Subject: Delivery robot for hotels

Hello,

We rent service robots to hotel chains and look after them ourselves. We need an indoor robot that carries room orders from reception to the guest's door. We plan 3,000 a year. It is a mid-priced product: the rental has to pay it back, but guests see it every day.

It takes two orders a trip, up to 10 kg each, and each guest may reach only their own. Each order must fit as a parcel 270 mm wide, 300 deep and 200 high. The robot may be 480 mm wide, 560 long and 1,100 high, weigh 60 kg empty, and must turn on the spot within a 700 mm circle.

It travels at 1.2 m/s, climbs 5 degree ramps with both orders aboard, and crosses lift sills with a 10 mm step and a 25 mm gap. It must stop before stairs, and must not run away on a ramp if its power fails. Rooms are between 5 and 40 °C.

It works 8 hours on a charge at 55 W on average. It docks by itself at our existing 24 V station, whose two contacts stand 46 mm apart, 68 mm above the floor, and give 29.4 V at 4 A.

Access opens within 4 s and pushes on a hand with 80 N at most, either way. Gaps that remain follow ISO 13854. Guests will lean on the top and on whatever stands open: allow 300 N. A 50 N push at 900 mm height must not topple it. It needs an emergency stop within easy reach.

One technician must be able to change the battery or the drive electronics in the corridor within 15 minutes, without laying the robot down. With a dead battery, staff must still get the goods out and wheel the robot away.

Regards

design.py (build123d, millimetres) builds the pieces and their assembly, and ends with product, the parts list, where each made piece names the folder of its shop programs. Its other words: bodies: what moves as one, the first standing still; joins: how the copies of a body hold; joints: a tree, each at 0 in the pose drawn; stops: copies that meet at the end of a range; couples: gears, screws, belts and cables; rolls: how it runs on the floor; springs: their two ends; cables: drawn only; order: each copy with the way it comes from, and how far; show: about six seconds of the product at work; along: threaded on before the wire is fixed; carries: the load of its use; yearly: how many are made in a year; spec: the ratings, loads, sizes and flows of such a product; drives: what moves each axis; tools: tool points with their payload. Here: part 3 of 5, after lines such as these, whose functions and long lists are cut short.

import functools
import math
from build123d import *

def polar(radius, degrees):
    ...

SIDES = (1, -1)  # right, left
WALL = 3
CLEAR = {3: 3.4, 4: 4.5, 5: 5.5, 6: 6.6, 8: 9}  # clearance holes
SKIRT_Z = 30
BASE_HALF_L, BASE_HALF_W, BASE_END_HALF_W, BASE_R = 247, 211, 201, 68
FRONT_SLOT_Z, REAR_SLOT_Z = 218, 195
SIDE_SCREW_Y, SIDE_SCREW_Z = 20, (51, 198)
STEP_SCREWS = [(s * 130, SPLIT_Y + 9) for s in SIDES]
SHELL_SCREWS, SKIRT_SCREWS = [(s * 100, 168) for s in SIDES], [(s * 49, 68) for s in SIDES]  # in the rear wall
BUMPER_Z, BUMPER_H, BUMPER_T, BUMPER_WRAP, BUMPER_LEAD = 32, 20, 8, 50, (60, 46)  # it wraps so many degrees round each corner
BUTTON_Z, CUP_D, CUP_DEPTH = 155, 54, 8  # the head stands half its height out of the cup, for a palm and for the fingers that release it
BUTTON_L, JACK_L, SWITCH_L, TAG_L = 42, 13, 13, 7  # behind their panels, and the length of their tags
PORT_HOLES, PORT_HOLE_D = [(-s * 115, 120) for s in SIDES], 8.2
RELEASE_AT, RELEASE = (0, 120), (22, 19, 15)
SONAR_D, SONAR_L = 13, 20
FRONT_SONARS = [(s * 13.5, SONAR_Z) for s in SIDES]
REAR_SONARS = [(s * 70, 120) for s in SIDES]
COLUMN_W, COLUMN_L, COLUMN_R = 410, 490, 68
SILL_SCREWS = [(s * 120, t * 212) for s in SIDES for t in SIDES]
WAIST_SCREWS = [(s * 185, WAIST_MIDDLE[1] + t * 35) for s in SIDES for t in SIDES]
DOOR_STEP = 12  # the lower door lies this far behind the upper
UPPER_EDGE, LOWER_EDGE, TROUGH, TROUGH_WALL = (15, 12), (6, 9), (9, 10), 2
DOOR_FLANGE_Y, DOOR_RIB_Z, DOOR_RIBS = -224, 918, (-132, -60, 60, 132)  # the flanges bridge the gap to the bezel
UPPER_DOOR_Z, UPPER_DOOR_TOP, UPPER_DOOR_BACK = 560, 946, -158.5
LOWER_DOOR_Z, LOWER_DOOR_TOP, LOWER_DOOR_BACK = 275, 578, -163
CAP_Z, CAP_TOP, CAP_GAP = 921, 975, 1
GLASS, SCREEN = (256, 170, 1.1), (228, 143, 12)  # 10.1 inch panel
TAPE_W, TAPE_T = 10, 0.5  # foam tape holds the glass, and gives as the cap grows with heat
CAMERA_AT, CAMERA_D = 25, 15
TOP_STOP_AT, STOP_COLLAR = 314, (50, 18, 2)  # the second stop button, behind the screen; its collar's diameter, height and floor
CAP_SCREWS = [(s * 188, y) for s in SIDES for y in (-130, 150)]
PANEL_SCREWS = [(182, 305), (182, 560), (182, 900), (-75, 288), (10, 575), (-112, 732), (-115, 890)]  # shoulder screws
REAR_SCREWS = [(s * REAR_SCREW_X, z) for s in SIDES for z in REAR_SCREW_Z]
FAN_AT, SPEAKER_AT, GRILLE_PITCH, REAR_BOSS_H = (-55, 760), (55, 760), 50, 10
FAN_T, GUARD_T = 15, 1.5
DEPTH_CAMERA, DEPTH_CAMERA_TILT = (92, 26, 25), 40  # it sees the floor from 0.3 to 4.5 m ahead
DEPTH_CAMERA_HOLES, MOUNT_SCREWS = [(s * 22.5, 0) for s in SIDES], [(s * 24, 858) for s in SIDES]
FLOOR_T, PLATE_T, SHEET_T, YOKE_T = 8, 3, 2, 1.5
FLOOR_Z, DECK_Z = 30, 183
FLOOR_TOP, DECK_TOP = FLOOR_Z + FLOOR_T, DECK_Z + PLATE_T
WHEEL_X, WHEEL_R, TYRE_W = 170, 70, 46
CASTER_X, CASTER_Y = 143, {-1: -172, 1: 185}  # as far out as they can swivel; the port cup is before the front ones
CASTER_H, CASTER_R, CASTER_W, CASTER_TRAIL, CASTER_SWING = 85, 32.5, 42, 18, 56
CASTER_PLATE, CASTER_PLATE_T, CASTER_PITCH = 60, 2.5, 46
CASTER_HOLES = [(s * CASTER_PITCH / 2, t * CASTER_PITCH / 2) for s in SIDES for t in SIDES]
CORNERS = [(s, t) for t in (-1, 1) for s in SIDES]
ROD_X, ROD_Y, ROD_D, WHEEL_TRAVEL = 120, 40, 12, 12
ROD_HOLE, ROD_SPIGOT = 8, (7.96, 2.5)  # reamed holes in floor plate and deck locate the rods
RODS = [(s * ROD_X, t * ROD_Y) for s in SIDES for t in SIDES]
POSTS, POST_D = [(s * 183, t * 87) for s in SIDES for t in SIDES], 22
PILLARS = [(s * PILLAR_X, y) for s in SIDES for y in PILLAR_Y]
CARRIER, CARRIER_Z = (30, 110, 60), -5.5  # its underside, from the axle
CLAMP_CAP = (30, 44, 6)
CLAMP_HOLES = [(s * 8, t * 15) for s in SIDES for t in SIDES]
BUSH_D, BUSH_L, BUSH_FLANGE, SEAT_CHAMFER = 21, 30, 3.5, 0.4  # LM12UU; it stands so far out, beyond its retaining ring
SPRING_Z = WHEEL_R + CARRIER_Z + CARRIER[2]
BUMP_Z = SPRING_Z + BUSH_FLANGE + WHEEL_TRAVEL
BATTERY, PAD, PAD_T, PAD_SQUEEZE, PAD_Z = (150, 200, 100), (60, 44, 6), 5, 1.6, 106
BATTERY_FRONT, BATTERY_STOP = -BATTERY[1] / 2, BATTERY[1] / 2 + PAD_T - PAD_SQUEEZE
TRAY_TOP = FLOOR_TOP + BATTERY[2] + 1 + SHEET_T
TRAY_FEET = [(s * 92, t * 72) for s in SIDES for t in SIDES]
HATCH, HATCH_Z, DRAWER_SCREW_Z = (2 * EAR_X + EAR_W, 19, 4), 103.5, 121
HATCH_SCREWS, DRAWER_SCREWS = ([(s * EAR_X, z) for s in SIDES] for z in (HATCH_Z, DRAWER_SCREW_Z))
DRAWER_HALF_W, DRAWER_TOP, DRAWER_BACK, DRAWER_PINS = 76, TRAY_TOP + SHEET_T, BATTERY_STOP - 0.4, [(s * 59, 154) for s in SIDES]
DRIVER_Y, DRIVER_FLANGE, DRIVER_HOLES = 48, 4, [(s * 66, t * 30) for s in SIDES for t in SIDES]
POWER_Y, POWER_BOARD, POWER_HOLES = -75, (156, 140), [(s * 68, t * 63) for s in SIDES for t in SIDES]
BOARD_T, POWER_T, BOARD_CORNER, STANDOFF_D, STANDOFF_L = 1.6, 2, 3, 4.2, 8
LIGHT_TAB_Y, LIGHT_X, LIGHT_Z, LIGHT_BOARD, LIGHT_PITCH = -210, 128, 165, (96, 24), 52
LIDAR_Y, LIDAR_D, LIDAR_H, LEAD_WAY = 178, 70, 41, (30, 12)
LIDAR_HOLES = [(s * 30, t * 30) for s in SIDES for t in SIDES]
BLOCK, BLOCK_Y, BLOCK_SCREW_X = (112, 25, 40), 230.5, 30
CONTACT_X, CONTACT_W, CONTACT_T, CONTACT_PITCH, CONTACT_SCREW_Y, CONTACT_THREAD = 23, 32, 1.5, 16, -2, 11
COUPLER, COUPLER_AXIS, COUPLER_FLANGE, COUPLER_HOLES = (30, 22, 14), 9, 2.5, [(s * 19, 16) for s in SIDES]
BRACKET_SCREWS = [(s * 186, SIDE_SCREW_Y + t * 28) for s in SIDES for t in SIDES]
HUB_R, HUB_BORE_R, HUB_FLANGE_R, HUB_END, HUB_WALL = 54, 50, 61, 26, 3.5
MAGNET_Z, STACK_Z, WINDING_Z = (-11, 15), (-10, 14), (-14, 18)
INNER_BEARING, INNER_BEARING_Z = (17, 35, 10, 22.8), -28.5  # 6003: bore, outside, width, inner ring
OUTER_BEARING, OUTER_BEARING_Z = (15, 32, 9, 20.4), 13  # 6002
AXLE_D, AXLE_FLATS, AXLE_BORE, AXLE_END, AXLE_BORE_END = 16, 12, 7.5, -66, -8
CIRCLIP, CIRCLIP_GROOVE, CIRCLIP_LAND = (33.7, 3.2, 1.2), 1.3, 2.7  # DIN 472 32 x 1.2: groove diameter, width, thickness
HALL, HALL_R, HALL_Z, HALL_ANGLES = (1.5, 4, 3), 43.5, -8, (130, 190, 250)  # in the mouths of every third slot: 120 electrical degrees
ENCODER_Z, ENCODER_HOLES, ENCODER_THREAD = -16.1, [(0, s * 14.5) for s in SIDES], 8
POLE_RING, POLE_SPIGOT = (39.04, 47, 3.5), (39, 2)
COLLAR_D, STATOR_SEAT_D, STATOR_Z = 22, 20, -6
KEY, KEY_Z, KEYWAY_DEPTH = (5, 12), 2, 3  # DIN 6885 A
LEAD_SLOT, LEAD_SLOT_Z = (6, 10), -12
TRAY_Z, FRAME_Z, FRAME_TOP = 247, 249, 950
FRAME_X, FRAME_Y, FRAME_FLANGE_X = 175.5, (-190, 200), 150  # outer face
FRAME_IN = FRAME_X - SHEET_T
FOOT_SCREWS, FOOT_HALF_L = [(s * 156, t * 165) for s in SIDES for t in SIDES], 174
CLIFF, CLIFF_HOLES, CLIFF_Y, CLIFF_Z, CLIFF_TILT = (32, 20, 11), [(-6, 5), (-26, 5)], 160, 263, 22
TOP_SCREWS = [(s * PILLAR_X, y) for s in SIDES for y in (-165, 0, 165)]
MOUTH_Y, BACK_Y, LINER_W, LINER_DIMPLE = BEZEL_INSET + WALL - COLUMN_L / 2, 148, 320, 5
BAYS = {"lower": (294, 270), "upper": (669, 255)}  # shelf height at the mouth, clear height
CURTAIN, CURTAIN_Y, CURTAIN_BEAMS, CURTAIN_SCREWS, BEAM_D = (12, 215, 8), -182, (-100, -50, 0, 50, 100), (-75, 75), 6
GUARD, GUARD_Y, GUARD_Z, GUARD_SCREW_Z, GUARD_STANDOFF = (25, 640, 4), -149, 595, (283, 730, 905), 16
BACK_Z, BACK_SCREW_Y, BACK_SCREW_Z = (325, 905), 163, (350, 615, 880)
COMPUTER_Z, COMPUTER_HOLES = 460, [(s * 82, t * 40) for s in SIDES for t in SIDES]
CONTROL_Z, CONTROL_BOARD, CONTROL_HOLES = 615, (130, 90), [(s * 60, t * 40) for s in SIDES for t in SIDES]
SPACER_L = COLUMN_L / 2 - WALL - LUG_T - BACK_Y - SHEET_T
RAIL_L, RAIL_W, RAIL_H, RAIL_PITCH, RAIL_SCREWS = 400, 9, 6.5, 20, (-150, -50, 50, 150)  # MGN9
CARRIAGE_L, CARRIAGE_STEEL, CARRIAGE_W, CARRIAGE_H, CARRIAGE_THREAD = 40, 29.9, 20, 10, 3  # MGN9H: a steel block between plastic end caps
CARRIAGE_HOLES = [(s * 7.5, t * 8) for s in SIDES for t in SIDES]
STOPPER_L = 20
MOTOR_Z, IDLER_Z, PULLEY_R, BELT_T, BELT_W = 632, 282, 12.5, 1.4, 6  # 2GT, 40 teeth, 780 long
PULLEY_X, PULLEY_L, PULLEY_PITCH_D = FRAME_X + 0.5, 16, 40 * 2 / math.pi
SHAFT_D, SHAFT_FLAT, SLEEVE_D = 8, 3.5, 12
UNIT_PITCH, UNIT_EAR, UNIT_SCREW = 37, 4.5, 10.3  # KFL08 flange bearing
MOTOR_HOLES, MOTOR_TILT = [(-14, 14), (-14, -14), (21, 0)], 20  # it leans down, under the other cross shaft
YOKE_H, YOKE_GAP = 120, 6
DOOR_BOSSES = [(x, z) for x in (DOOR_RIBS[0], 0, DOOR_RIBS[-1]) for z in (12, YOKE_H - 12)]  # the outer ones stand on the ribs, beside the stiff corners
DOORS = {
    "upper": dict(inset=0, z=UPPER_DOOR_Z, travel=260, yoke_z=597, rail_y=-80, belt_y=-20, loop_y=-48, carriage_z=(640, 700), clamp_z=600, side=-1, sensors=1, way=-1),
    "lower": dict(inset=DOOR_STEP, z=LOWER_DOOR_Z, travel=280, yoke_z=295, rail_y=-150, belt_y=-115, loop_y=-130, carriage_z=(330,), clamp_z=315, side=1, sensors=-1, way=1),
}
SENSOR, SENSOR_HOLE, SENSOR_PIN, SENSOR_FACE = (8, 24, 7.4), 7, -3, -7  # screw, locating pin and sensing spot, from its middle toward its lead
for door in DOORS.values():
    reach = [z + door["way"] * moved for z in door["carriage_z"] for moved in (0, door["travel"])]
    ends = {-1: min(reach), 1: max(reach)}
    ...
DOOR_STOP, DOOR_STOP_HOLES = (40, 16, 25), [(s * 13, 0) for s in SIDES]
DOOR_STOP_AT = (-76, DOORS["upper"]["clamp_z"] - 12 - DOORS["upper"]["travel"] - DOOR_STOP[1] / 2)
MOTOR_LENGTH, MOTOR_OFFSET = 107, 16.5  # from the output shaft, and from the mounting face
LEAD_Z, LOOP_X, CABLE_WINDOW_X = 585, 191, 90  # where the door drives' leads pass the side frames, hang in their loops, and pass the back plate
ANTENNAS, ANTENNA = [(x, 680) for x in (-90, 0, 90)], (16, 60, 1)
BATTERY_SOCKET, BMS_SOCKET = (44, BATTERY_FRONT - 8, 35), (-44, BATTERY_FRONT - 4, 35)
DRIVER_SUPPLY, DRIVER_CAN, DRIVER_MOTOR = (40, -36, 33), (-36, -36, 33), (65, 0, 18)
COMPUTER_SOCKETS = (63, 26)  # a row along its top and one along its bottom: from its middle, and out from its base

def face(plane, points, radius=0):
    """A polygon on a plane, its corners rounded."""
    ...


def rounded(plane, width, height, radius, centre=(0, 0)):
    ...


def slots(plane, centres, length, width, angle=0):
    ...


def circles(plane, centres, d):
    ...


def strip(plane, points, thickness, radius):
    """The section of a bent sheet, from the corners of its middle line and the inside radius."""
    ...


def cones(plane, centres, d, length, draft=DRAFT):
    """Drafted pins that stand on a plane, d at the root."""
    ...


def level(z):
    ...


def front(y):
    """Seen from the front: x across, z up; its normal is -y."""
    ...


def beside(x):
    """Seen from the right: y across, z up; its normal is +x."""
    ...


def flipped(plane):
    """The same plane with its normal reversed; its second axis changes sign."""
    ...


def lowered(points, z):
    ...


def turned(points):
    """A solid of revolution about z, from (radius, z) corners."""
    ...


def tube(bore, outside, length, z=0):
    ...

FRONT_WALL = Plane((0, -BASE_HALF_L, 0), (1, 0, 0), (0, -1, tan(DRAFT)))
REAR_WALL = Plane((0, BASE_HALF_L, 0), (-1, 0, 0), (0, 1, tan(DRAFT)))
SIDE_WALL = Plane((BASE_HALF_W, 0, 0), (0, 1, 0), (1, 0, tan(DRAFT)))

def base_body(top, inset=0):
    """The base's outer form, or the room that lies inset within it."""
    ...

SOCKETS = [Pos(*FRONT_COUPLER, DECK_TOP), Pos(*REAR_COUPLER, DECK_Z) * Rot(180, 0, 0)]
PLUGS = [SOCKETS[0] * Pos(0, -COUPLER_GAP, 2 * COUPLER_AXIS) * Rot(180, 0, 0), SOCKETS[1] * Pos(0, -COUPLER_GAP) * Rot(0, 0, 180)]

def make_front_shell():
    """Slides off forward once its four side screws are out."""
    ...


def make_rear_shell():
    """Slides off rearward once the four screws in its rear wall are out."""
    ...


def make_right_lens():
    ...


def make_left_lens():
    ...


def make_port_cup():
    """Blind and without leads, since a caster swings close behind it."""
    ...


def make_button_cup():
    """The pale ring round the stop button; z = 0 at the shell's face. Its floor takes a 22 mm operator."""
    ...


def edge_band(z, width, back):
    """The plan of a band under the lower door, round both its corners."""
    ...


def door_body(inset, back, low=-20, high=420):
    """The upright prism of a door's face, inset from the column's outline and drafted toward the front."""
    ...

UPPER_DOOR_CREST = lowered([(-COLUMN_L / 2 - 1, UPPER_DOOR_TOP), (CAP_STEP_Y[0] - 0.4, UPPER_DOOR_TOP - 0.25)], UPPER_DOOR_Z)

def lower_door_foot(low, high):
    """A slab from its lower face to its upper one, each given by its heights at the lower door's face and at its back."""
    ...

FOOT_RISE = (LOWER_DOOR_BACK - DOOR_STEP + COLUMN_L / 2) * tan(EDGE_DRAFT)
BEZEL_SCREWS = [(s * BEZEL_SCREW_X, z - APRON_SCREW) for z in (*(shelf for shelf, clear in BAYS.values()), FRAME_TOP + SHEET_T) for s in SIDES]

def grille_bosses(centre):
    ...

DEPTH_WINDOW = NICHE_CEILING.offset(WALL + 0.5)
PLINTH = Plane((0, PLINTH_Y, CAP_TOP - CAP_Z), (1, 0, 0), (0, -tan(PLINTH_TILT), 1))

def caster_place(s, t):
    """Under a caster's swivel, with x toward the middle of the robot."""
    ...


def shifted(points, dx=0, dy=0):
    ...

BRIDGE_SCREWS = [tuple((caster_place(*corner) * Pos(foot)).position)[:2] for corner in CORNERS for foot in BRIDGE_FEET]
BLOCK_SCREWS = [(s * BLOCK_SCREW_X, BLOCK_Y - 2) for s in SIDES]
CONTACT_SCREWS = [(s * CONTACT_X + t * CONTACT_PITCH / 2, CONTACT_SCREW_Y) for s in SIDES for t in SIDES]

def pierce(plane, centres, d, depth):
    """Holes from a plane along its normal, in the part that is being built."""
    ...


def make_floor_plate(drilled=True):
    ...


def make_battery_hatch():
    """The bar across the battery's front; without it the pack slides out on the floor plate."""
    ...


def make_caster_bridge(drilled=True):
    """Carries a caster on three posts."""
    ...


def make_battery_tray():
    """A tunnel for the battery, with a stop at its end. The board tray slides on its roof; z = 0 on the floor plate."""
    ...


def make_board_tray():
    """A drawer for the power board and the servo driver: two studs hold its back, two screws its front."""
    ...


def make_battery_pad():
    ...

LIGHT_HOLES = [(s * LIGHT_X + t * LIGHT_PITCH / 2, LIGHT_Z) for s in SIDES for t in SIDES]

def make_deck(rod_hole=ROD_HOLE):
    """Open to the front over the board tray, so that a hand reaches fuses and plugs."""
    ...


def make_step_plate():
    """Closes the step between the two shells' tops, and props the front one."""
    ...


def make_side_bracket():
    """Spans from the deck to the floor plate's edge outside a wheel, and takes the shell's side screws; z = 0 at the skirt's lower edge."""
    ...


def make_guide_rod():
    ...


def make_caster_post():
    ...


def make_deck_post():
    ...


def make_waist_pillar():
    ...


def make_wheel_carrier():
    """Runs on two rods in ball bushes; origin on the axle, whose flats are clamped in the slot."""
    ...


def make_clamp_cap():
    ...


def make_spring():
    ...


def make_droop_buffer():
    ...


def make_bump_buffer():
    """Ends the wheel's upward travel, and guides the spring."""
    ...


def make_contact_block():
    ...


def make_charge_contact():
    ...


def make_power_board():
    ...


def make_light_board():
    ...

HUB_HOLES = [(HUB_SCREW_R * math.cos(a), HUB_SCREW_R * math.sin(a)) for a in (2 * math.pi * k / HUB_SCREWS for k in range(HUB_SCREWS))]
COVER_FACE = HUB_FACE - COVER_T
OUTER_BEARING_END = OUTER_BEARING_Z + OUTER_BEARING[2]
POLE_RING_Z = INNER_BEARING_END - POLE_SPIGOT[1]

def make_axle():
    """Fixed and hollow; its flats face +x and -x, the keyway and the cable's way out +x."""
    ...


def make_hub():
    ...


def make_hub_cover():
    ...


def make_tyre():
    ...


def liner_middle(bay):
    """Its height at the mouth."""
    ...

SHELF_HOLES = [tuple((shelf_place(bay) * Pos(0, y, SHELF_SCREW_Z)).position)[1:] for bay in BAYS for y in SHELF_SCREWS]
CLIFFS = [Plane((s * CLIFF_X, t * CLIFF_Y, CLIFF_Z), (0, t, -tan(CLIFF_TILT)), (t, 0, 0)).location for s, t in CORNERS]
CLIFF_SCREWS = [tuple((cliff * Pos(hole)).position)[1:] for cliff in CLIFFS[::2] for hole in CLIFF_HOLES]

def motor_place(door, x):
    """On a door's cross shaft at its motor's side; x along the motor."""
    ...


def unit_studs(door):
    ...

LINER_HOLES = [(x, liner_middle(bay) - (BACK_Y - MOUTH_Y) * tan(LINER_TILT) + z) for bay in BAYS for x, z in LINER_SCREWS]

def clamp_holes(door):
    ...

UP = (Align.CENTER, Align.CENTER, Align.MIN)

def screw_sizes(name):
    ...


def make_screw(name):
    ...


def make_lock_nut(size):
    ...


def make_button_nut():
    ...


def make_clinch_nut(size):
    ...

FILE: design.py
def make_axle_grommet():
    """Lines the axle's cable slot; z = 0 on the collar."""
    with BuildPart() as part:
        extrude(slots(Plane.XY, [(0, 0)], LEAD_SLOT[1] + 0.2, LEAD_SLOT[0] + 0.2, 90), -5.5)
        extrude(slots(Plane.XY, [(0, 0)], LEAD_SLOT[1] + 1.6, LEAD_SLOT[0] + 1.6, 90), 1)
        extrude(slots(Plane.XY, [(0, 0)], LEAD_SLOT[1] - 1.4, LEAD_SLOT[0] - 1.4, 90), 6, both=True, mode=Mode.SUBTRACT)
    return part.part


def make_standoff(length=STANDOFF_L):
    return tube(3, STANDOFF_D, length)


def make_panel_spacer():
    with BuildPart() as part:
        with BuildSketch():
            RegularPolygon(3.5, 6, major_radius=False)
        extrude(amount=SPACER_L)
        extrude(circles(Plane.XY, [(0, 0)], 4), -6)
        pierce(level(SPACER_L), [(0, 0)], 4, -10)
    return part.part


def make_bush():
    """Linear ball bush; z = 0 under its retaining ring."""
    bore, outside, ring = ROD_D / 2 + 0.03, BUSH_D / 2, BUSH_D / 2 + 1.6
    return turned([(bore, BUSH_FLANGE - BUSH_L), (outside, BUSH_FLANGE - BUSH_L), (outside, 0), (ring, 0), (ring, 1.2), (outside, 1.2), (outside, BUSH_FLANGE), (bore, BUSH_FLANGE)])


def make_circlip():
    d, width, t = CIRCLIP
    eyes = [polar(d / 2 - 3.4, s * 22) for s in SIDES]
    with BuildPart() as part:
        add(tube(d - 2 * width, d, t))
        with Locations((d / 2, 0)):
            Box(4 * width, 7, t, align=UP, mode=Mode.SUBTRACT)
        extrude(circles(Plane.XY, eyes, 4.6), t)
        pierce(Plane.XY, eyes, 2.5, t)
    return part.part


def make_hub_cap():
    """Squeezed into the hub's end, and hollow over the end screw; z = 0 on the hub's face."""
    return turned([(0, 1.4), (11, 1.4), (11, -3.4), (13, -3.4), (13.6, -2.8), (13.3, 0), (15, 0), (15, 1.6), (14, 2.8), (0, 2.8)])


def ball_track(bearing, play=0):
    with BuildPart() as part, Locations((0, 0, bearing[2] / 2)):
        Torus(bearing[3] / 2 + bearing[2] / 4 - 0.4, bearing[2] / 4 + play)
    return part.part


def make_inner_ring(bearing):
    with BuildPart() as part:
        add(tube(bearing[0], bearing[3], bearing[2]))
        add(ball_track(bearing, 0.03), mode=Mode.SUBTRACT)
    return part.part


def make_outer_ring(bearing):
    with BuildPart() as part:
        add([tube(bearing[3] + 0.2, bearing[1], bearing[2]), ball_track(bearing)])
    return part.part


def make_key():
    with BuildPart() as part:
        extrude(slots(Plane.XY, [(0, 0)], KEY[1], KEY[0], 90), KEY[0])
    return part.part


def hall_places(z):
    return [Rot(0, 0, angle) * Pos(HALL_R, 0, z) for angle in HALL_ANGLES]


def make_stator():
    """Eighteen wound teeth on a keyed spider; three slots' mouths are notched for the Hall sensors."""
    stack, coil = STACK_Z[1] - STACK_Z[0], WINDING_Z[1] - WINDING_Z[0]
    with BuildPart() as part:
        add(tube(48, 89, stack, STACK_Z[0]))
        with Locations((0, 0, STACK_Z[0])), PolarLocations(42, 18, start_angle=10):
            Box(8, 2.5, stack, align=UP, mode=Mode.SUBTRACT)
        with Locations(*hall_places(STACK_Z[0])):
            Box(HALL[0] + 0.6, HALL[1] + 0.2, HALL_Z - STACK_Z[0] + HALL[2] + 0.5, align=UP, mode=Mode.SUBTRACT)
        with Locations((0, 0, WINDING_Z[0])), PolarLocations(34, 18):
            Box(14, 8, coil, align=UP)
        add(tube(STATOR_SEAT_D, 50, 14, STATOR_Z))
        with Locations((STATOR_SEAT_D / 2, 0, STATOR_Z)):
            Box(4.6, KEY[0], 14, align=UP, mode=Mode.SUBTRACT)
        pierce(level(STATOR_Z), ENCODER_HOLES, 3, ENCODER_THREAD)
    return part.part


def make_magnet_ring():
    """Twenty magnets in a steel ring."""
    length = MAGNET_Z[1] - MAGNET_Z[0]
    with BuildPart() as part:
        add(tube(90, 2 * HUB_BORE_R - 0.06, length, MAGNET_Z[0]))
        with Locations((0, 0, MAGNET_Z[0])), PolarLocations(45, 20):
            Box(4, 1.5, length, align=UP, mode=Mode.SUBTRACT)
    return part.part


def make_encoder_ring():
    return tube(*POLE_RING)


def make_encoder_board():
    """The read head on its carrier, which the axle's collar centres; it is open toward the cable.
    Three Hall sensors stand on its rim and reach into the stator's notches, where they face the magnets across the air gap."""
    bore, height = COLLAR_D + 0.06, STATOR_Z - ENCODER_Z
    with BuildPart() as part:
        add([tube(bore, 2 * HALL_R + 3, BOARD_T, ENCODER_Z), tube(bore, 35, height, ENCODER_Z)])
        with Locations(*hall_places(ENCODER_Z)):
            Box(0.4, 3, HALL_Z - ENCODER_Z, align=UP)
        with Locations(*hall_places(HALL_Z)):
            Box(*HALL, align=UP)
        with Locations((12, 0, ENCODER_Z)):
            Box(12, 9, height, align=UP, mode=Mode.SUBTRACT)
        pierce(level(ENCODER_Z), ENCODER_HOLES, CLEAR[3], height)
    return part.part


def make_caster_plate():
    """z = 0 at its mounting face."""
    with BuildPart() as part:
        extrude(rounded(Plane.XY, CASTER_PLATE, CASTER_PLATE, 6), -CASTER_PLATE_T)
        pierce(Plane.XY, CASTER_HOLES, CLEAR[5], -CASTER_PLATE_T)
        add(turned([(0, -CASTER_PLATE_T), (17, -CASTER_PLATE_T), (17, -7), (5, -7), (5, -13.2), (8, -13.2), (8, -15), (0, -15)]))
    return part.part


def make_caster_fork():
    """z = 0 at the mounting face; its blade trails toward -y, between the two wheels."""
    axle = (-CASTER_TRAIL, CASTER_R - CASTER_H)
    with BuildPart() as part:
        add(turned([(5.05, -7.1), (19, -7.1), (19, -18), (0, -18), (0, -15.2), (8.2, -15.2), (8.2, -13.1), (5.05, -13.1)]))
        blade = [(18, -16), (-18, -16), (axle[0] - 26, axle[1] + 8), (axle[0] - 12, axle[1] - 24), (axle[0] + 22, axle[1] - 20)]
        extrude(face(Plane.YZ, blade, 4), 4.8, both=True)
        extrude(circles(Plane.YZ, [axle], 8.08), CASTER_W, both=True, mode=Mode.SUBTRACT)
    return part.part


def make_caster_wheel():
    """Twin wheels; they turn as one with their axle."""
    with BuildPart() as part:
        Cylinder(CASTER_R, CASTER_W)
        Cylinder(CASTER_R, 10, mode=Mode.SUBTRACT)
        fillet(part.edges().filter_by(GeomType.CIRCLE), 4)
        Cylinder(4, 10)
    return part.part


def make_battery():
    with BuildPart() as part:
        Box(*BATTERY, align=UP)
        fillet(part.edges().filter_by(Axis.Z), 6)
        with Locations(BATTERY_SOCKET):  # XT60
            Box(18, 16, 10, align=(Align.CENTER, Align.MIN, Align.CENTER))
        with Locations(BMS_SOCKET):
            Box(14, 8, 7, align=(Align.CENTER, Align.MIN, Align.CENTER))
        loop = [(-40, BATTERY_FRONT + 2), (-32, BATTERY_FRONT - 22), (32, BATTERY_FRONT - 22), (40, BATTERY_FRONT + 2)]
        extrude(strip(level(81), loop, 1.5, 8), 18, dir=(0, 0, 1))  # pull strap
    return part.part


def make_servo_driver():
    with BuildPart() as part:
        Box(144, 97, DRIVER_FLANGE, align=UP)
        Box(120, 97, 27, align=UP)
        with Locations((0, 0, 27)), GridLocations(12, 0, 10, 1):
            Box(3, 97, 4, align=UP)
        with Locations((0, 0, DRIVER_MOTOR[2])):  # a motor socket at each side
            Box(2 * DRIVER_MOTOR[0], 30, 10)
        with Locations(DRIVER_SUPPLY, DRIVER_CAN):
            Box(20, 12, 8, align=(Align.CENTER, Align.CENTER, Align.MAX))
        pierce(Plane.XY, DRIVER_HOLES, CLEAR[4], DRIVER_FLANGE)
    return part.part


def make_lidar():
    """It hangs under the column and scans 25 from its base, through both slots."""
    r = LIDAR_D / 2
    with BuildPart() as part:
        extrude(rounded(Plane.XY, LIDAR_D, LIDAR_D, 5), 3)
        add(turned([(0, 3), (r, 3), (r, 16), (r - 2, 18), (r - 4, LIDAR_H - 3), (r - 7, LIDAR_H), (0, LIDAR_H)]))
        pierce(Plane.XY, LIDAR_HOLES, CLEAR[3], 3)
        extrude(rounded(Plane.XY, 20, 38, 4), 3, mode=Mode.SUBTRACT)  # its socket's pocket
    return part.part


def make_sonar():
    """z = 0 at the shell's face; its rubber sleeve is squeezed in the hole, between a lip and a flange."""
    r = SONAR_D / 2
    return turned([(0, -0.3), (r - 1.5, -0.3), (r - 1.2, 0.7), (r, 0.7), (r + 0.6, 0.2), (r + 0.2, 0.2), (r + 0.2, -WALL - 0.2), (r + 2, -WALL - 0.2),
                   (r + 2, -SONAR_L), (0, -SONAR_L)])


def make_stop_button():
    """z = 0 at the panel's face; a 22 mm body with two closed contacts."""
    return turned([(0, -BUTTON_L), (9.5, -BUTTON_L), (9.5, -14), (11, -14), (11, 0), (14, 0), (14, 3), (9, 3), (9, 7), (15.5, 7), (16, 8), (16, 12), (14, 14), (8, 15.5), (0, 16)])


def make_stop_collar():
    """Keeps those who lean on the cap off the stop button; z = 0 on the cap. Fingers reach the head through two gaps."""
    d, height, floor = STOP_COLLAR
    r = d / 2
    with BuildPart() as part:
        add(turned([(11.2, 0), (r, 0), (r, height), (r - 2.5, height), (r - 2.5, floor), (11.2, floor)]))
        with Locations((0, 0, 6)):
            Box(d + 2, 26, height, align=UP, mode=Mode.SUBTRACT)
    return part.part


def tags(depth, centres, width):
    """Flat terminals behind a body, in the part that is being built."""
    with Locations((0, 0, -depth - TAG_L)), Locations(*centres):
        Box(0.8, width, TAG_L, align=UP)


def make_charge_jack():
    with BuildPart() as part:
        add(turned([(0, -JACK_L), (3.25, -JACK_L), (3.25, -8), (4, -8), (4, 0), (5, 0), (5, 2), (2.9, 2), (2.9, -7), (0, -7)]))
        tags(JACK_L, [(s * 1.8, 0) for s in SIDES], 2.8)
    return part.part


def make_main_switch():
    with BuildPart() as part:
        add(turned([(0, -SWITCH_L), (3.25, -SWITCH_L), (3.25, -8), (4, -8), (4, 0), (6, 0), (6, 2), (5, 2), (5, 5), (4.5, 5.5), (0, 5.5)]))
        tags(SWITCH_L, [(s * 1.8, 0) for s in SIDES], 2.8)
    return part.part


def make_brake_release():
    """A rocker switch; z = 0 at the shell's face. Two sprung arms catch behind the wall."""
    width, height, depth = RELEASE
    y = height / 2
    arm = [(y - 2, -depth), (y, -depth), (y, -8), (y + 0.7, -WALL - 0.1), (y - 0.8, -WALL - 0.1), (y - 0.8, 1.5 - depth), (y - 2, 1.5 - depth)]
    with BuildPart() as part:
        extrude(rounded(Plane.XY, width, height, 0.5), -WALL + 0.5)
        extrude(rounded(Plane.XY, width, height - 3.6, 0.5), -depth)
        for s in SIDES:
            extrude(face(Plane.YZ, [(s * u, z) for u, z in arm]), 4, both=True)
        extrude(rounded(Plane.XY, width + 2.5, height + 2.5, 1), 2)
        extrude(face(Plane.YZ, [(2 - y, 2), (y - 2, 2), (y - 2, 2.6), (0, 3.2), (2 - y, 5)]), width / 2 - 2, both=True)
        tags(depth, [(s * 2.8, t * 3.5) for s, t in CORNERS], 4.8)
    return part.part


def make_cliff_sensor():
    """Origin at its lens; it looks along +x."""
    with BuildPart() as part:
        extrude(rounded(Plane.XY, *CLIFF[:2], 1.5, (-CLIFF[0] / 2, 0)), CLIFF[2] / 2, both=True)
        extrude(rounded(Plane.YZ, 10, 8, 2), -0.5, mode=Mode.SUBTRACT)
        pierce(level(-CLIFF[2] / 2), CLIFF_HOLES, 3, CLIFF[2])
    return part.part

def make_upper_edge():
    """On the upper door's top flange, in that door's coordinates; its end caps follow the corners."""
    (width, height), top, back = UPPER_EDGE, UPPER_DOOR_TOP - UPPER_DOOR_Z, DOOR_FLANGE_Y - 1
    with BuildPart() as part:
        extrude(rounded(Plane.YZ, width, 2 * height, 4, (back - width / 2, top)), COLUMN_W / 2, both=True)
        add(door_body(COLUMN_L / 2 + back - width - 0.2, UPPER_DOOR_BACK), mode=Mode.INTERSECT)
        extrude(face(Plane.YZ, [*UPPER_DOOR_CREST, *((y, 0) for y, z in UPPER_DOOR_CREST[::-1])]), COLUMN_W, both=True, mode=Mode.SUBTRACT)
    return part.part


def make_lower_edge():
    """Under the lower door's flange, in that door's coordinates."""
    width, height = LOWER_EDGE
    with BuildPart() as part:
        extrude(edge_band(-height, width, LOWER_DOOR_BACK), 2 * height, dir=(0, 0, 1))
        fillet(part.edges().group_by(Axis.Z)[0], 2)
        add(lower_door_foot((0, FOOT_RISE), (2 * height, 2 * height)), mode=Mode.SUBTRACT)
    return part.part


def make_bumper_strip():
    """A rubber switching edge along the rear shell and round its corners; z = 0 at the skirt's lower edge."""
    x, y = BASE_END_HALF_W - BASE_R + 5, BASE_HALF_L - BASE_R
    end = polar(BASE_R + 2 * BUMPER_T, 90 - BUMPER_WRAP)
    half = [(x, y), (x + end[0], y + end[1]), (x + end[0], BASE_HALF_L + 2 * BUMPER_T)]
    with BuildPart() as part:
        extrude(face(level(BUMPER_Z - SKIRT_Z), half + [(-u, v) for u, v in half[::-1]]), BUMPER_H, dir=(0, 0, 1))
        add(base_body(REAR_SLOT_Z, -BUMPER_T), mode=Mode.INTERSECT)
        chamfer(part.edges().filter_by(lambda e: (e @ 0.5).Y > y + end[1] * 0.7 and abs((e % 0.5).Z) < 1e-3), 4)
        add(base_body(REAR_SLOT_Z), mode=Mode.SUBTRACT)
    return part.part


def coupler(plug):
    """Half of a drawer connector; z = 0 on its flange, and it mates toward -y."""
    width, length, height = COUPLER
    with BuildPart() as part:
        with Locations((0, length / 2, COUPLER_AXIS)):
            Box(*COUPLER)
        extrude(rounded(Plane.XY, width + 16, 12, 2, (0, COUPLER_HOLES[0][1])), COUPLER_FLANGE)
        pierce(Plane.XY, COUPLER_HOLES, CLEAR[3], COUPLER_FLANGE)
        if plug:
            extrude(rounded(front(0), width - 4.4, height - 4.4, 2, (0, COUPLER_AXIS)), 8, taper=5)
        else:
            extrude(rounded(front(0), width - 4, height - 4, 2, (0, COUPLER_AXIS)), -9, mode=Mode.SUBTRACT)
    return part.part


def make_shell_socket():
    return coupler(False)


def make_shell_plug():
    return coupler(True)


def make_light_curtain():
    """Along y, on z = 0; it looks toward +z."""
    with BuildPart() as part:
        Box(*CURTAIN, align=UP)
        pierce(level(CURTAIN[2]), [(0, y) for y in CURTAIN_BEAMS], 4, -1)
        pierce(Plane.XY, [(0, y) for y in CURTAIN_SCREWS], 3, 6)
    return part.part


def make_rail():
    """Along y, on z = 0."""
    holes = [(0, (k + 0.5) * RAIL_PITCH - RAIL_L / 2) for k in range(RAIL_L // RAIL_PITCH)]
    with BuildPart() as part:
        Box(RAIL_W, RAIL_L, RAIL_H, align=UP)
        with Locations(*[(s * RAIL_W / 2, 0, 4.6) for s in SIDES]):  # ball tracks
            Box(1.6, RAIL_L, 1.6, mode=Mode.SUBTRACT)
        pierce(Plane.XY, holes, 3.5, RAIL_H)
        pierce(level(3), holes, 6, RAIL_H)
    return part.part


def make_carriage():
    with BuildPart() as part:
        with Locations((0, 0, 2)):
            Box(CARRIAGE_W, CARRIAGE_STEEL, CARRIAGE_H - 2, align=UP)
            Box(CARRIAGE_W - 0.6, CARRIAGE_L, CARRIAGE_H - 2.3, align=UP)
        Box(RAIL_W + 0.08, CARRIAGE_L, RAIL_H + 0.04, align=UP, mode=Mode.SUBTRACT)
        with Locations(*[(s * (RAIL_W / 2 + 0.04), 0, 4.6) for s in SIDES]):
            Box(1.6, CARRIAGE_L, 1.52)
        pierce(level(CARRIAGE_H), CARRIAGE_HOLES, 3, -CARRIAGE_THREAD)
    return part.part


def make_rail_stopper():
    """A rubber plug on a steel peg, in one of the rail's holes; z = 0 on the rail's top."""
    with BuildPart() as part:
        Box(RAIL_W, STOPPER_L, 2.5, align=UP)
        extrude(circles(Plane.XY, [(0, 0)], 6.3), -3.4)
        extrude(circles(Plane.XY, [(0, 0)], 3.4), 0.3 - RAIL_H)
    return part.part


def make_door_motor():
    """Worm gearbox, motor and encoder; z = 0 at the mounting face. A funnel leads the winding key into the tail shaft's socket."""
    with BuildPart() as part:
        extrude(rounded(Plane.XY, 58, 40, 4, (9, 0)), -30)
        extrude(circles(beside(38), [(0, -MOTOR_OFFSET)], 31), 57)
        extrude(circles(beside(MOTOR_LENGTH), [(0, -MOTOR_OFFSET)], 26), -12)
        add(cones(flipped(beside(MOTOR_LENGTH)), [(0, MOTOR_OFFSET)], 12, 4, 45), mode=Mode.SUBTRACT)
        with BuildSketch(beside(MOTOR_LENGTH)), Locations((0, -MOTOR_OFFSET)):
            RegularPolygon(1.5, 6, major_radius=False)
        extrude(amount=-9, mode=Mode.SUBTRACT)
        pierce(Plane.XY, [(0, 0)], SLEEVE_D + 0.06, -30)
        pierce(Plane.XY, MOTOR_HOLES, 3, -7)
    return part.part


def shaft_section(plane, play=0):
    """Round, with a flat toward +y."""
    with BuildSketch(plane) as sketch:
        Circle(SHAFT_D / 2 + play)
        with Locations((0, SHAFT_FLAT + play)):
            Rectangle(SHAFT_D, 2, align=(Align.CENTER, Align.MIN), mode=Mode.SUBTRACT)
    return sketch.sketch


def make_motor_sleeve():
    """The gearbox's hollow output."""
    with BuildPart() as part:
        extrude(circles(level(-0.5), [(0, 0)], SLEEVE_D), -29)
        extrude(shaft_section(Plane.XY, 0.02), -30, mode=Mode.SUBTRACT)
    return part.part


def make_cross_shaft():
    with BuildPart() as part:
        extrude(shaft_section(Plane.XY), PULLEY_X + PULLEY_L, both=True)
    return part.part


def make_bearing_housing():
    """z = 0 at its mounting face."""
    with BuildPart() as part:
        extrude(face(Plane.XY, [(-31, 0), (0, -15), (31, 0), (0, 15)], 5), -UNIT_EAR)
        extrude(circles(Plane.XY, [(0, 0)], 25), -8.5)
        pierce(Plane.XY, [(0, 0)], SLEEVE_D + 0.06, -8.5)
        pierce(Plane.XY, [(s * UNIT_PITCH / 2, 0) for s in SIDES], 5, -UNIT_EAR)
    return part.part


def make_bearing_collar():
    """The bearing's long inner ring."""
    with BuildPart() as part:
        add(tube(SHAFT_D, SLEEVE_D, 11.5, -12.5))
        pierce(Plane.XZ, [(0, -UNIT_SCREW)], 3, -SLEEVE_D)
    return part.part


def pulley_rim(bore):
    flange = PULLEY_R + 2
    return [(bore, 0), (flange, 0), (flange, 1), (PULLEY_R, 1), (PULLEY_R, BELT_W + 2), (flange, BELT_W + 2), (flange, BELT_W + 3)]


def make_pulley():
    with BuildPart() as part:
        revolve(face(Plane.XZ, [*pulley_rim(SHAFT_D / 2), (9.5, BELT_W + 3), (9.5, PULLEY_L), (SHAFT_D / 2, PULLEY_L)]), Axis.Z)
        pierce(Plane.XZ, [(0, 12.5)], 4, -10)
    return part.part


def make_idler():
    return turned([*pulley_rim(4.53), (4.53, BELT_W + 3)])


def make_idler_sleeve():
    """The idler's inner race and spacer; z = 0 on the side frame."""
    return turned([(2.6, 0), (6, 0), (6, 0.45), (4.5, 0.45), (4.5, BELT_W + 3.55), (6, BELT_W + 3.55), (6, 11), (2.6, 11)])


def make_belt():
    span = MOTOR_Z - IDLER_Z
    with BuildPart() as part:
        with BuildSketch():
            SlotCenterToCenter(span, 2 * (PULLEY_R + BELT_T), rotation=90)
            SlotCenterToCenter(span, 2 * PULLEY_R, rotation=90, mode=Mode.SUBTRACT)
        extrude(amount=BELT_W)
    return part.part


def make_limit_sensor():
    with BuildPart() as part:
        Box(*SENSOR, align=UP)
        extrude(circles(Plane.XY, [(0, SENSOR_PIN)], 3), -1.8)
        pierce(Plane.XY, [(0, SENSOR_HOLE)], 3.2, 4)
        pierce(level(4), [(0, SENSOR_HOLE)], 6, 4)
    return part.part


def make_computer():
    with BuildPart() as part:
        Box(178, 100, 3, align=UP)
        Box(150, 120, 38, align=UP)
        with Locations((0, 0, 38)), GridLocations(10, 0, 15, 1):
            Box(3, 120, 8, align=UP)
        with Locations((0, 0, COMPUTER_SOCKETS[1])):
            Box(130, 2 * COMPUTER_SOCKETS[0], 16)
        pierce(Plane.XY, COMPUTER_HOLES, CLEAR[4], 3)
    return part.part


def make_touch_glass():
    with BuildPart() as part:
        extrude(rounded(Plane.XY, GLASS[0], GLASS[1], 6), -GLASS[2])
    return part.part


def make_screen_tape():
    with BuildPart() as part:
        extrude(rounded(Plane.XY, GLASS[0], GLASS[1], 6), -TAPE_T)
        extrude(rounded(Plane.XY, GLASS[0] - 2 * TAPE_W, GLASS[1] - 2 * TAPE_W, 1), -TAPE_T, mode=Mode.SUBTRACT)
    return part.part


def make_display():
    with BuildPart() as part:
        extrude(rounded(Plane.XY, SCREEN[0], SCREEN[1], 1.5), -6)
        extrude(rounded(level(-6), 130, 80, 3), 6 - SCREEN[2])  # its controller
    return part.part


def make_camera():
    """z = 0 at the cap's face."""
    r = CAMERA_D / 2
    with BuildPart() as part:
        add(turned([(0, -0.5), (4, -0.5), (4.5, 0), (r, 0), (r, -WALL), (0, -WALL)]))
        extrude(rounded(level(-WALL), 26, 26, 2), -8)
    return part.part


def make_depth_camera():
    """z = 0 at its window."""
    with BuildPart() as part:
        extrude(slots(Plane.XY, [(0, 0)], *DEPTH_CAMERA[:2]), DEPTH_CAMERA[2])
        pierce(level(DEPTH_CAMERA[2]), DEPTH_CAMERA_HOLES, 3, -6)
    return part.part


def make_fan():
    with BuildPart() as part:
        extrude(rounded(Plane.XY, 60, 60, 5), FAN_T)
        add(tube(24, 57, FAN_T), mode=Mode.SUBTRACT)
        with Locations((0, 0, FAN_T / 2)), PolarLocations(20, 7):
            Box(18, 12, 1.2, rotation=(40, 0, 0))
        pierce(Plane.XY, grille_bosses((0, 0)), 4.3, FAN_T)
    return part.part


def make_fan_guard():
    with BuildPart() as part:
        add([tube(d, d + 2 * GUARD_T, GUARD_T) for d in range(8, 60, 12)])
        extrude(slots(Plane.XY, [(0, 0)], GRILLE_PITCH * math.sqrt(2) + 8, 8, 45), GUARD_T)
        pierce(Plane.XY, grille_bosses((0, 0)), 4.3, GUARD_T)
    return part.part


def make_speaker():
    with BuildPart() as part:
        extrude(rounded(Plane.XY, 60, 60, 5), 2)
        add(turned([(0, 2), (26, 2), (16, 14), (16, 24), (0, 24)]))
        add(turned([(0, 0), (24, 0), (8, 10), (0, 8)]), mode=Mode.SUBTRACT)
        pierce(Plane.XY, grille_bosses((0, 0)), 3.8, 2)
    return part.part


def make_antenna():
    with BuildPart() as part:
        Box(*ANTENNA, align=UP)
    return part.part


# ---- Where the copies stand


def on(plane, spots):
    """Places on a plane, z along its normal."""
    return [plane.location * Pos(spot) for spot in spots]


def under(z, spots):
    """Places on a level face that looks down."""
    return on(flipped(level(z)), [(x, -y) for x, y in spots])


def outward(side, x, y, z):
    """A place on the right or left side, its z pointing outward and its y up."""
    return Plane((side * x, y, z), (0, side, 0), (side, 0, 0)).location


def rearward(y, spots):
    """Places with z toward the rear and y up."""
    return [Plane((x, y, z), (-1, 0, 0), (0, 1, 0)).location for x, z in spots]


def clamp_place(door, side):
    return Plane((side * (FRAME_X + CARRIAGE_H), door["run_y"], door["clamp_z"]), (0, 1, 0), (side, 0, 0)).location


def beyond(places, grip):
    """Where nuts sit on the far side of what their screws clamp."""
    return [place * Pos(0, 0, -grip) * Rot(180, 0, 0) for place in places]


BASE = Pos(0, 0, SKIRT_Z)
WHEELS = [Plane((s * WHEEL_X, 0, WHEEL_R), (0, 0, 1), (s, 0, 0)).location for s in SIDES]
CARRIERS = [Pos(s * ROD_X, 0, WHEEL_R) for s in SIDES]
CAP_UNDER = -AXLE_FLATS / 2 - CLAMP_CAP[2]
BRACKETS = [Pos(0, SIDE_SCREW_Y, SKIRT_Z) * Rot(0, 0, 90 - 90 * s) for s in SIDES]
CUP = BASE * FRONT_WALL.location * Pos(0, BUTTON_Z - SKIRT_Z)
*PORTS, RELEASE_PLACE = [BASE * place for place in on(REAR_WALL, lowered([*PORT_HOLES, RELEASE_AT], SKIRT_Z))]
BATTERY_AT = Pos(0, 0, FLOOR_TOP)
SONARS = [Plane((p.X, p.Y, p.Z + SKIRT_Z), z_dir=(0, math.copysign(1, p.Y), 0)).location
          for wall, spots in ((FRONT_WALL, FRONT_SONARS), (REAR_WALL, REAR_SONARS)) for p in map(wall.from_local_coords, lowered(spots, SKIRT_Z))]
POWER_Z = TRAY_TOP + STANDOFF_L
LIGHT_Y = LIGHT_TAB_Y + PLATE_T - STANDOFF_L
CONTROL_Y = BACK_Y + STANDOFF_L
CONTACT_Z = FLOOR_TOP + BLOCK[2]
GUIDES = [(door, s) for door in DOORS.values() for s in SIDES]
RAILS = [outward(s, FRAME_X, door["rail_y"], door["rail_z"]) for door, s in GUIDES]
CARRIAGES = [outward(s, FRAME_X, door["rail_y"], z) for door, s in GUIDES for z in door["carriage_z"]]
STOPPERS = [outward(s, FRAME_X + RAIL_H, door["rail_y"], z) for door, s in GUIDES for z in door["stopper_z"].values()]
LEAD_WAYS = [outward(door["side"], FRAME_IN, door[y], LEAD_Z) for door in DOORS.values() for y in ("lead_y", "belt_y")]
IDLERS = [outward(s, FRAME_X, door["belt_y"], IDLER_Z) for door, s in GUIDES]
PULLEYS = [outward(s, PULLEY_X, door["belt_y"], MOTOR_Z) for door, s in GUIDES]
UNITS = [outward(-door["side"], FRAME_IN, door["belt_y"], MOTOR_Z) for door in DOORS.values()]
STUDS = [outward(-door["side"], FRAME_X, *stud) for door in DOORS.values() for stud in unit_studs(door)]
DRIVER_STUDS = on(level(TRAY_TOP), shifted(DRIVER_HOLES, dy=DRIVER_Y))
SENSORS = [outward(door["side"], FRAME_X, door["sensor_y"], z) * Rot(0, 0, 90 + 90 * end) for door in DOORS.values() for end, z in door["sensor_z"].items()]
CURTAINS = [outward(-s, -FRAME_IN, CURTAIN_Y, liner_middle(bay)) for s in SIDES for bay in BAYS]
GUARD_POSTS = [outward(s, FRAME_IN, GUARD_Y, z) for s in SIDES for z in GUARD_SCREW_Z]
YOKE_SEATS = [place for door in DOORS.values() for place in rearward(-COLUMN_L / 2 + door["inset"] + YOKE_GAP, shifted(DOOR_BOSSES, dy=door["yoke_z"]))]
INNER_FACE = front(COLUMN_L / 2 - WALL)
ON_BOSSES = INNER_FACE.offset(REAR_BOSS_H)
ON_PLINTH = Pos(0, 0, CAP_Z) * PLINTH.location
STOP_BUTTONS = [CUP * Pos(0, 0, -CUP_DEPTH), ON_PLINTH * Pos(0, TOP_STOP_AT, STOP_COLLAR[2])]

# Each group of screws: its standard, and its places. Machine screws without a lock nut carry a patch of thread locker.
SCREWS = {
    "Caster screw": ("ISO7380 M5x20", [caster_place(*corner) * place for corner in CORNERS for place in on(level(CASTER_H + FLOOR_T), CASTER_HOLES)]),
    "Bridge screw": ("ISO7380 M6x20", under(FLOOR_Z, BRIDGE_SCREWS) + on(level(CASTER_H + FLOOR_T), BRIDGE_SCREWS)),
    "Post screw": ("ISO7380 M8x20", under(FLOOR_Z, POSTS) + on(level(DECK_TOP), POSTS)),
    "Rod screw": ("FLANGED M5x10", on(level(DECK_TOP), RODS)),
    "Rod foot screw": ("FLANGED M5x16", under(FLOOR_Z, RODS)),
    "End screw": ("FLANGED M8x12", [wheel * Pos(0, 0, OUTER_BEARING_END) for wheel in WHEELS]),
    "Encoder screw": ("ISO7380 M3x16", [wheel * place for wheel in WHEELS for place in under(ENCODER_Z, ENCODER_HOLES)]),
    "Hub screw": ("ISO7380 M3x8", [wheel * place for wheel in WHEELS for place in under(COVER_FACE, HUB_HOLES)]),
    "Axle screw": ("ISO4762 M5x16", [carrier * place for carrier in CARRIERS for place in under(CAP_UNDER, CLAMP_HOLES)]),
    "Tray screw": ("ISO4762 M5x10", on(level(FLOOR_TOP + SHEET_T), TRAY_FEET)),
    "Hatch screw": ("ISO7380 M4x8", on(front(BATTERY_FRONT - PLATE_T), HATCH_SCREWS)),
    "Drawer screw": ("ISO7380 M4x6", on(front(BATTERY_FRONT - SHEET_T), DRAWER_SCREWS)),
    "Board screw": ("ISO7380 M3x6", on(level(POWER_Z + POWER_T), shifted(POWER_HOLES, dy=POWER_Y)) + on(front(LIGHT_Y - BOARD_T), LIGHT_HOLES)
                    + rearward(CONTROL_Y + BOARD_T, shifted(CONTROL_HOLES, dy=CONTROL_Z))),
    "Block screw": ("ISO7380 M4x18", under(FLOOR_Z, BLOCK_SCREWS)),
    "Contact screw": ("ISO7380 M4x10", on(level(CONTACT_Z + CONTACT_T), shifted(CONTACT_SCREWS, dy=BLOCK_Y))),
    "Pillar screw": ("ISO7380 M6x16", under(DECK_Z, PILLARS) + on(level(FRAME_Z + SHEET_T), PILLARS)),
    "Bracket screw": ("ISO7380 M4x8", on(level(DECK_TOP), BRACKET_SCREWS)),
    "Lidar screw": ("ISO7380 M3x8", under(TRAY_Z - 3, shifted(LIDAR_HOLES, dy=LIDAR_Y))),
    "Step screw": ("ISO7380 M4x8", on(level(DECK_TOP + SHEET_T), STEP_SCREWS)),
    "Shell screw": ("ISO7380 M4x8", [BASE * place for place in on(REAR_WALL, lowered(SHELL_SCREWS, SKIRT_Z))]),
    "Skirt screw": ("ISO7380 M4x14", [BASE * place for place in on(REAR_WALL, lowered(SKIRT_SCREWS, SKIRT_Z))]),
    "Socket screw": ("ISO7380 M3x8", [socket * Pos(*hole, COUPLER_FLANGE) for socket in SOCKETS for hole in COUPLER_HOLES]),
    "Plug screw": ("TAPPING 2.9x9.5", [plug * Pos(*hole, COUPLER_FLANGE) for plug in PLUGS for hole in COUPLER_HOLES]),
    "Side screw": ("ISO7380 M4x8", [bracket * place for bracket in BRACKETS for place in on(SIDE_WALL, [(0, z - SKIRT_Z) for z in SIDE_SCREW_Z])]),
    "Sill screw": ("TAPPING 4.2x13", under(TRAY_Z, SILL_SCREWS)),
    "Waist screw": ("TAPPING 4.2x13", on(level(FRAME_Z), WAIST_SCREWS)),
    "Foot screw": ("ISO7380 M5x6", on(level(FRAME_Z + SHEET_T), FOOT_SCREWS)),
    "Shelf screw": ("ISO7380 M4x6", [outward(s, FRAME_X, *spot) for s in SIDES for spot in SHELF_HOLES]),
    "Back screw": ("ISO7380 M4x6", [outward(s, FRAME_X, BACK_SCREW_Y, z) for s in SIDES for z in BACK_SCREW_Z]),
    "Top screw": ("ISO7380 M4x6", on(level(FRAME_TOP + SHEET_T), TOP_SCREWS)),
    "Computer screw": ("ISO7380 M4x8", rearward(BACK_Y + SHEET_T + 3, shifted(COMPUTER_HOLES, dy=COMPUTER_Z))),
    "Liner screw": ("ISO7380 M4x8", on(front(BACK_Y - WALL), LINER_HOLES)),
    "Bezel screw": ("WAFER M3x8", on(front(MOUTH_Y - WALL), BEZEL_SCREWS)),
    "Guard screw": ("WAFER M3x10", [post * Pos(0, 0, GUARD_STANDOFF + GUARD[2]) for post in GUARD_POSTS]),
    "Curtain screw": ("ISO7380 M3x6", [curtain * place for curtain in CURTAINS for place in under(-SHEET_T, [(0, y) for y in CURTAIN_SCREWS])]),
    "Mount screw": ("ISO7380 M4x6", rearward(BACK_Y + 2 * SHEET_T, MOUNT_SCREWS)),
    "Stop screw": ("ISO7380 M4x12", [outward(-s, -FRAME_IN, *spot) for s in SIDES for spot in shifted(DOOR_STOP_HOLES, *DOOR_STOP_AT)]),
    "Camera screw": ("ISO7380 M3x6", on(DEPTH_WINDOW.offset(DEPTH_CAMERA[2] + SHEET_T), DEPTH_CAMERA_HOLES)),
    "Rail screw": ("ISO4762 M3x8", [outward(s, FRAME_X + 3, *spot) for door, s in GUIDES for spot in door["rail_screws"]]),
    "Cliff screw": ("ISO7380 M3x8", [outward(s, FRAME_X, *spot) for s in SIDES for spot in CLIFF_SCREWS]),
    "Motor screw": ("ISO7380 M3x6", [motor_place(door, FRAME_X) * Pos(hole) for door in DOORS.values() for hole in MOTOR_HOLES]),
    "Idler screw": ("ISO7380 M5x20", [idler * Pos(0, 0, 11) for idler in IDLERS]),
    "Sensor screw": ("ISO4762 M3x12", [sensor * Pos(0, SENSOR_HOLE, 4) for sensor in SENSORS]),
    "Door screw": ("ISO7380 M3x5", [seat * Pos(0, 0, YOKE_T) for seat in YOKE_SEATS]),
    "Upper arm screw": ("WAFER M3x16", [carriage * Pos(*hole, CARRIAGE_H + DOOR_STEP + YOKE_T) for carriage in CARRIAGES[:4] for hole in CARRIAGE_HOLES]),
    "Lower arm screw": ("WAFER M3x4", [carriage * Pos(*hole, CARRIAGE_H + YOKE_T) for carriage in CARRIAGES[4:] for hole in CARRIAGE_HOLES]),
    "Clamp screw": ("WAFER-TAPPING 2.9x9.5", [outward(s, door["arm_x"], *hole) for door, s in GUIDES for hole in clamp_holes(door)]),
    "Cap screw": ("TAPPING 4.2x13", under(FRAME_TOP, CAP_SCREWS)),
    "Panel screw": ("SHOULDER-TAPPING 4.2x13", [outward(-s, -FRAME_X, *spot) for s in SIDES for spot in PANEL_SCREWS]),
    "Fan screw": ("TAPPING 3.5x25", on(ON_BOSSES.offset(FAN_T + GUARD_T), grille_bosses(FAN_AT))),
    "Fitting screw": ("TAPPING 3.5x9.5", on(ON_BOSSES.offset(2), grille_bosses(SPEAKER_AT))),
    "Rear screw": ("ISO7380 M4x10", rearward(COLUMN_L / 2, REAR_SCREWS)),
}
PANEL_SPACERS = rearward(BACK_Y + SHEET_T, REAR_SCREWS)

# The screws that go into self-clinching nuts: the thickness that they clamp, and the sheets that hold the nuts, in equal shares
FRAMES, SIDE_BRACKETS = ["Right frame-1", "Left frame-1"], ["Side bracket-1", "Side bracket-2"]
CLINCHED = {
    "Hatch screw": (PLATE_T + SHEET_T, ["Battery tray-1"]), "Drawer screw": (2 * SHEET_T, ["Battery tray-1"]),
    "Socket screw": (COUPLER_FLANGE + PLATE_T, ["Deck-1"]), "Mount screw": (2 * SHEET_T, ["Back plate-1"]),
    "Bezel screw": (WALL + SHEET_T, ["Shelf-1", "Shelf-2", "Top plate-1"]),
    "Bracket screw": (PLATE_T + SHEET_T, SIDE_BRACKETS), "Side screw": (WALL + SHEET_T, SIDE_BRACKETS),
    "Step screw": (SHEET_T + PLATE_T, ["Deck-1"]), "Shell screw": (WALL + PLATE_T, ["Deck-1"]),
    "Lidar screw": (3 + SHEET_T, ["Column floor-1"]), "Foot screw": (2 * SHEET_T, ["Column floor-1"]),
    "Rail screw": (3 + SHEET_T, FRAMES * 2), "Top screw": (2 * SHEET_T, FRAMES),
    "Shelf screw": (2 * SHEET_T, ["Shelf-1", "Shelf-2"] * 2), "Back screw": (2 * SHEET_T, ["Back plate-1"]),
    "Computer screw": (3 + SHEET_T, ["Back plate-1"]), "Liner screw": (WALL + SHEET_T, ["Back plate-1"]),
}
NUTS = {3: [], 4: [(place, "Back plate-1") for place in beyond(PANEL_SPACERS, SHEET_T)], 5: []}
for name, (grip, sheets) in CLINCHED.items():
    standard, places = SCREWS[name]
    size = int(screw_sizes(standard)[1])
    NUTS[size] += [(place, sheets[k * len(sheets) // len(places)]) for k, place in enumerate(beyond(places, grip))]


def clinch_nuts(size):
    return copies(make_clinch_nut(size), [place for place, sheet in NUTS[size]])


def copies(piece, places):
    return [place * piece for place in places]


def screws(name):
    return copies(make_screw(SCREWS[name][0]), SCREWS[name][1])


def in_wheels(piece, place=Location()):
    return copies(piece, [wheel * place for wheel in WHEELS])


if __name__ == "__main__":
    assembly = Compound(children=[
        Pos(0, 0, FLOOR_Z) * make_floor_plate(),  # Floor plate-1
        *copies(make_caster_post(), on(level(FLOOR_TOP), BRIDGE_SCREWS)),  # Caster post
        *copies(make_caster_bridge(), [caster_place(*corner) * Pos(0, 0, CASTER_H) for corner in CORNERS]),  # Caster bridge
        *copies(make_caster_plate(), [caster_place(*corner) * Pos(0, 0, CASTER_H) for corner in CORNERS]),  # Caster plate
        *copies(make_caster_fork(), [Pos(s * CASTER_X, CASTER_Y[t], CASTER_H) for s, t in CORNERS]),  # Caster fork
        *copies(make_caster_wheel(), [outward(1, s * CASTER_X, CASTER_Y[t] - CASTER_TRAIL, CASTER_R) for s, t in CORNERS]),  # Caster wheel
        *copies(make_lock_nut(5), beyond(SCREWS["Caster screw"][1], FLOOR_T + CASTER_PLATE_T)),  # Caster nut
        *copies(make_cliff_sensor(), CLIFFS),  # Cliff sensor
        *copies(make_guide_rod(), on(level(FLOOR_TOP - ROD_SPIGOT[1]), RODS)),  # Guide rod
        *copies(make_droop_buffer(), on(level(FLOOR_TOP), RODS)),  # Droop buffer
        *copies(make_bump_buffer(), on(level(BUMP_Z), RODS)),  # Bump buffer
        *copies(make_spring(), on(level(SPRING_Z), RODS)),  # Spring
        *copies(make_deck_post(), on(level(FLOOR_TOP), POSTS)),  # Deck post
        *copies(make_wheel_carrier(), CARRIERS),  # Wheel carrier
        *copies(make_clamp_cap(), [carrier * Pos(0, 0, CAP_UNDER) for carrier in CARRIERS]),  # Clamp cap
        *copies(make_bush(), [place for rod in RODS for place in on(level(SPRING_Z), [rod]) + under(WHEEL_R + CARRIER_Z, [rod])]),  # Bush
        *in_wheels(make_axle()),  # Axle
        *in_wheels(make_key(), beside(STATOR_SEAT_D / 2 - KEYWAY_DEPTH).location * Pos(0, KEY_Z)),  # Key
        *in_wheels(make_axle_grommet(), beside(COLLAR_D / 2).location * Pos(0, LEAD_SLOT_Z)),  # Axle grommet
        *in_wheels(make_stator()),  # Stator
        *in_wheels(make_encoder_board()),  # Encoder board
        *in_wheels(make_inner_ring(INNER_BEARING), Pos(0, 0, INNER_BEARING_Z)),  # Cover bearing inner
        *in_wheels(make_outer_ring(INNER_BEARING), Pos(0, 0, INNER_BEARING_Z)),  # Cover bearing outer
        *in_wheels(make_inner_ring(OUTER_BEARING), Pos(0, 0, OUTER_BEARING_Z)),  # Hub bearing inner
        *in_wheels(make_outer_ring(OUTER_BEARING), Pos(0, 0, OUTER_BEARING_Z)),  # Hub bearing outer
        *in_wheels(make_hub()),  # Hub
        *in_wheels(make_circlip(), Pos(0, 0, OUTER_BEARING_Z - CIRCLIP[2])),  # Circlip
        *in_wheels(make_hub_cap(), Pos(0, 0, HUB_END)),  # Hub cap
        *in_wheels(make_magnet_ring()),  # Magnet ring
        *in_wheels(make_hub_cover()),  # Hub cover
        *in_wheels(make_encoder_ring(), Pos(0, 0, POLE_RING_Z)),  # Encoder ring
        *in_wheels(make_tyre()),  # Tyre
        BATTERY_AT * make_battery(),  # Battery-1

        front(BATTERY_FRONT).location * Pos(0, HATCH_Z) * make_battery_hatch(),  # Battery hatch-1
        front(BATTERY_STOP).location * Pos(0, PAD_Z) * make_battery_pad(),  # Battery pad-1
        Pos(0, 0, FLOOR_TOP) * make_battery_tray(),  # Battery tray-1
        Pos(0, 0, TRAY_TOP) * make_board_tray(),  # Board tray-1
        Pos(0, DRIVER_Y, DRAWER_TOP) * make_servo_driver(),  # Servo driver-1
        *copies(make_lock_nut(4), [stud * Pos(0, 0, SHEET_T + DRIVER_FLANGE) for stud in DRIVER_STUDS]),  # Driver nut
        *copies(make_standoff(), on(level(TRAY_TOP), shifted(POWER_HOLES, dy=POWER_Y)) + on(front(LIGHT_TAB_Y + PLATE_T), LIGHT_HOLES)
                + rearward(BACK_Y, shifted(CONTROL_HOLES, dy=CONTROL_Z))),  # Standoff
        Pos(0, POWER_Y, POWER_Z) * make_power_board(),  # Power board-1
        Pos(0, BLOCK_Y, FLOOR_TOP) * make_contact_block(),  # Contact block-1
        *copies(make_charge_contact(), [Pos(s * CONTACT_X, BLOCK_Y, CONTACT_Z) for s in SIDES]),  # Charge contact
        Pos(0, 0, DECK_Z) * make_deck(),  # Deck-1
        *copies(make_side_bracket(), BRACKETS),  # Side bracket
        *copies(make_waist_pillar(), on(level(DECK_TOP), PILLARS)),  # Waist pillar
        *copies(make_light_board(), [front(LIGHT_Y).location * Pos(s * LIGHT_X, LIGHT_Z) * Rot(0, 0, 90 - 90 * s) for s in SIDES]),  # Light board
        Pos(0, 0, DECK_TOP) * make_step_plate(),  # Step plate-1
        under(TRAY_Z, [(0, LIDAR_Y)])[0] * make_lidar(),  # Lidar-1
        BASE * make_front_shell(),  # Front shell-1
        BASE * make_rear_shell(),  # Rear shell-1
        BASE * make_bumper_strip(),  # Bumper strip-1
        *copies(make_shell_socket(), SOCKETS),  # Shell socket
        *copies(make_shell_plug(), PLUGS),  # Shell plug
        BASE * make_right_lens(),  # Right lens-1
        BASE * make_left_lens(),  # Left lens-1
        CUP * make_button_cup(),  # Button cup-1
        *copies(make_stop_button(), STOP_BUTTONS),  # Stop button
        *copies(make_button_nut(), [button * Pos(0, 0, -grip - 4) for button, grip in zip(STOP_BUTTONS, (2.5, STOP_COLLAR[2] + WALL))]),  # Button nut
        *copies(make_sonar(), SONARS),  # Sonar
        BASE * make_port_cup(),  # Port cup-1
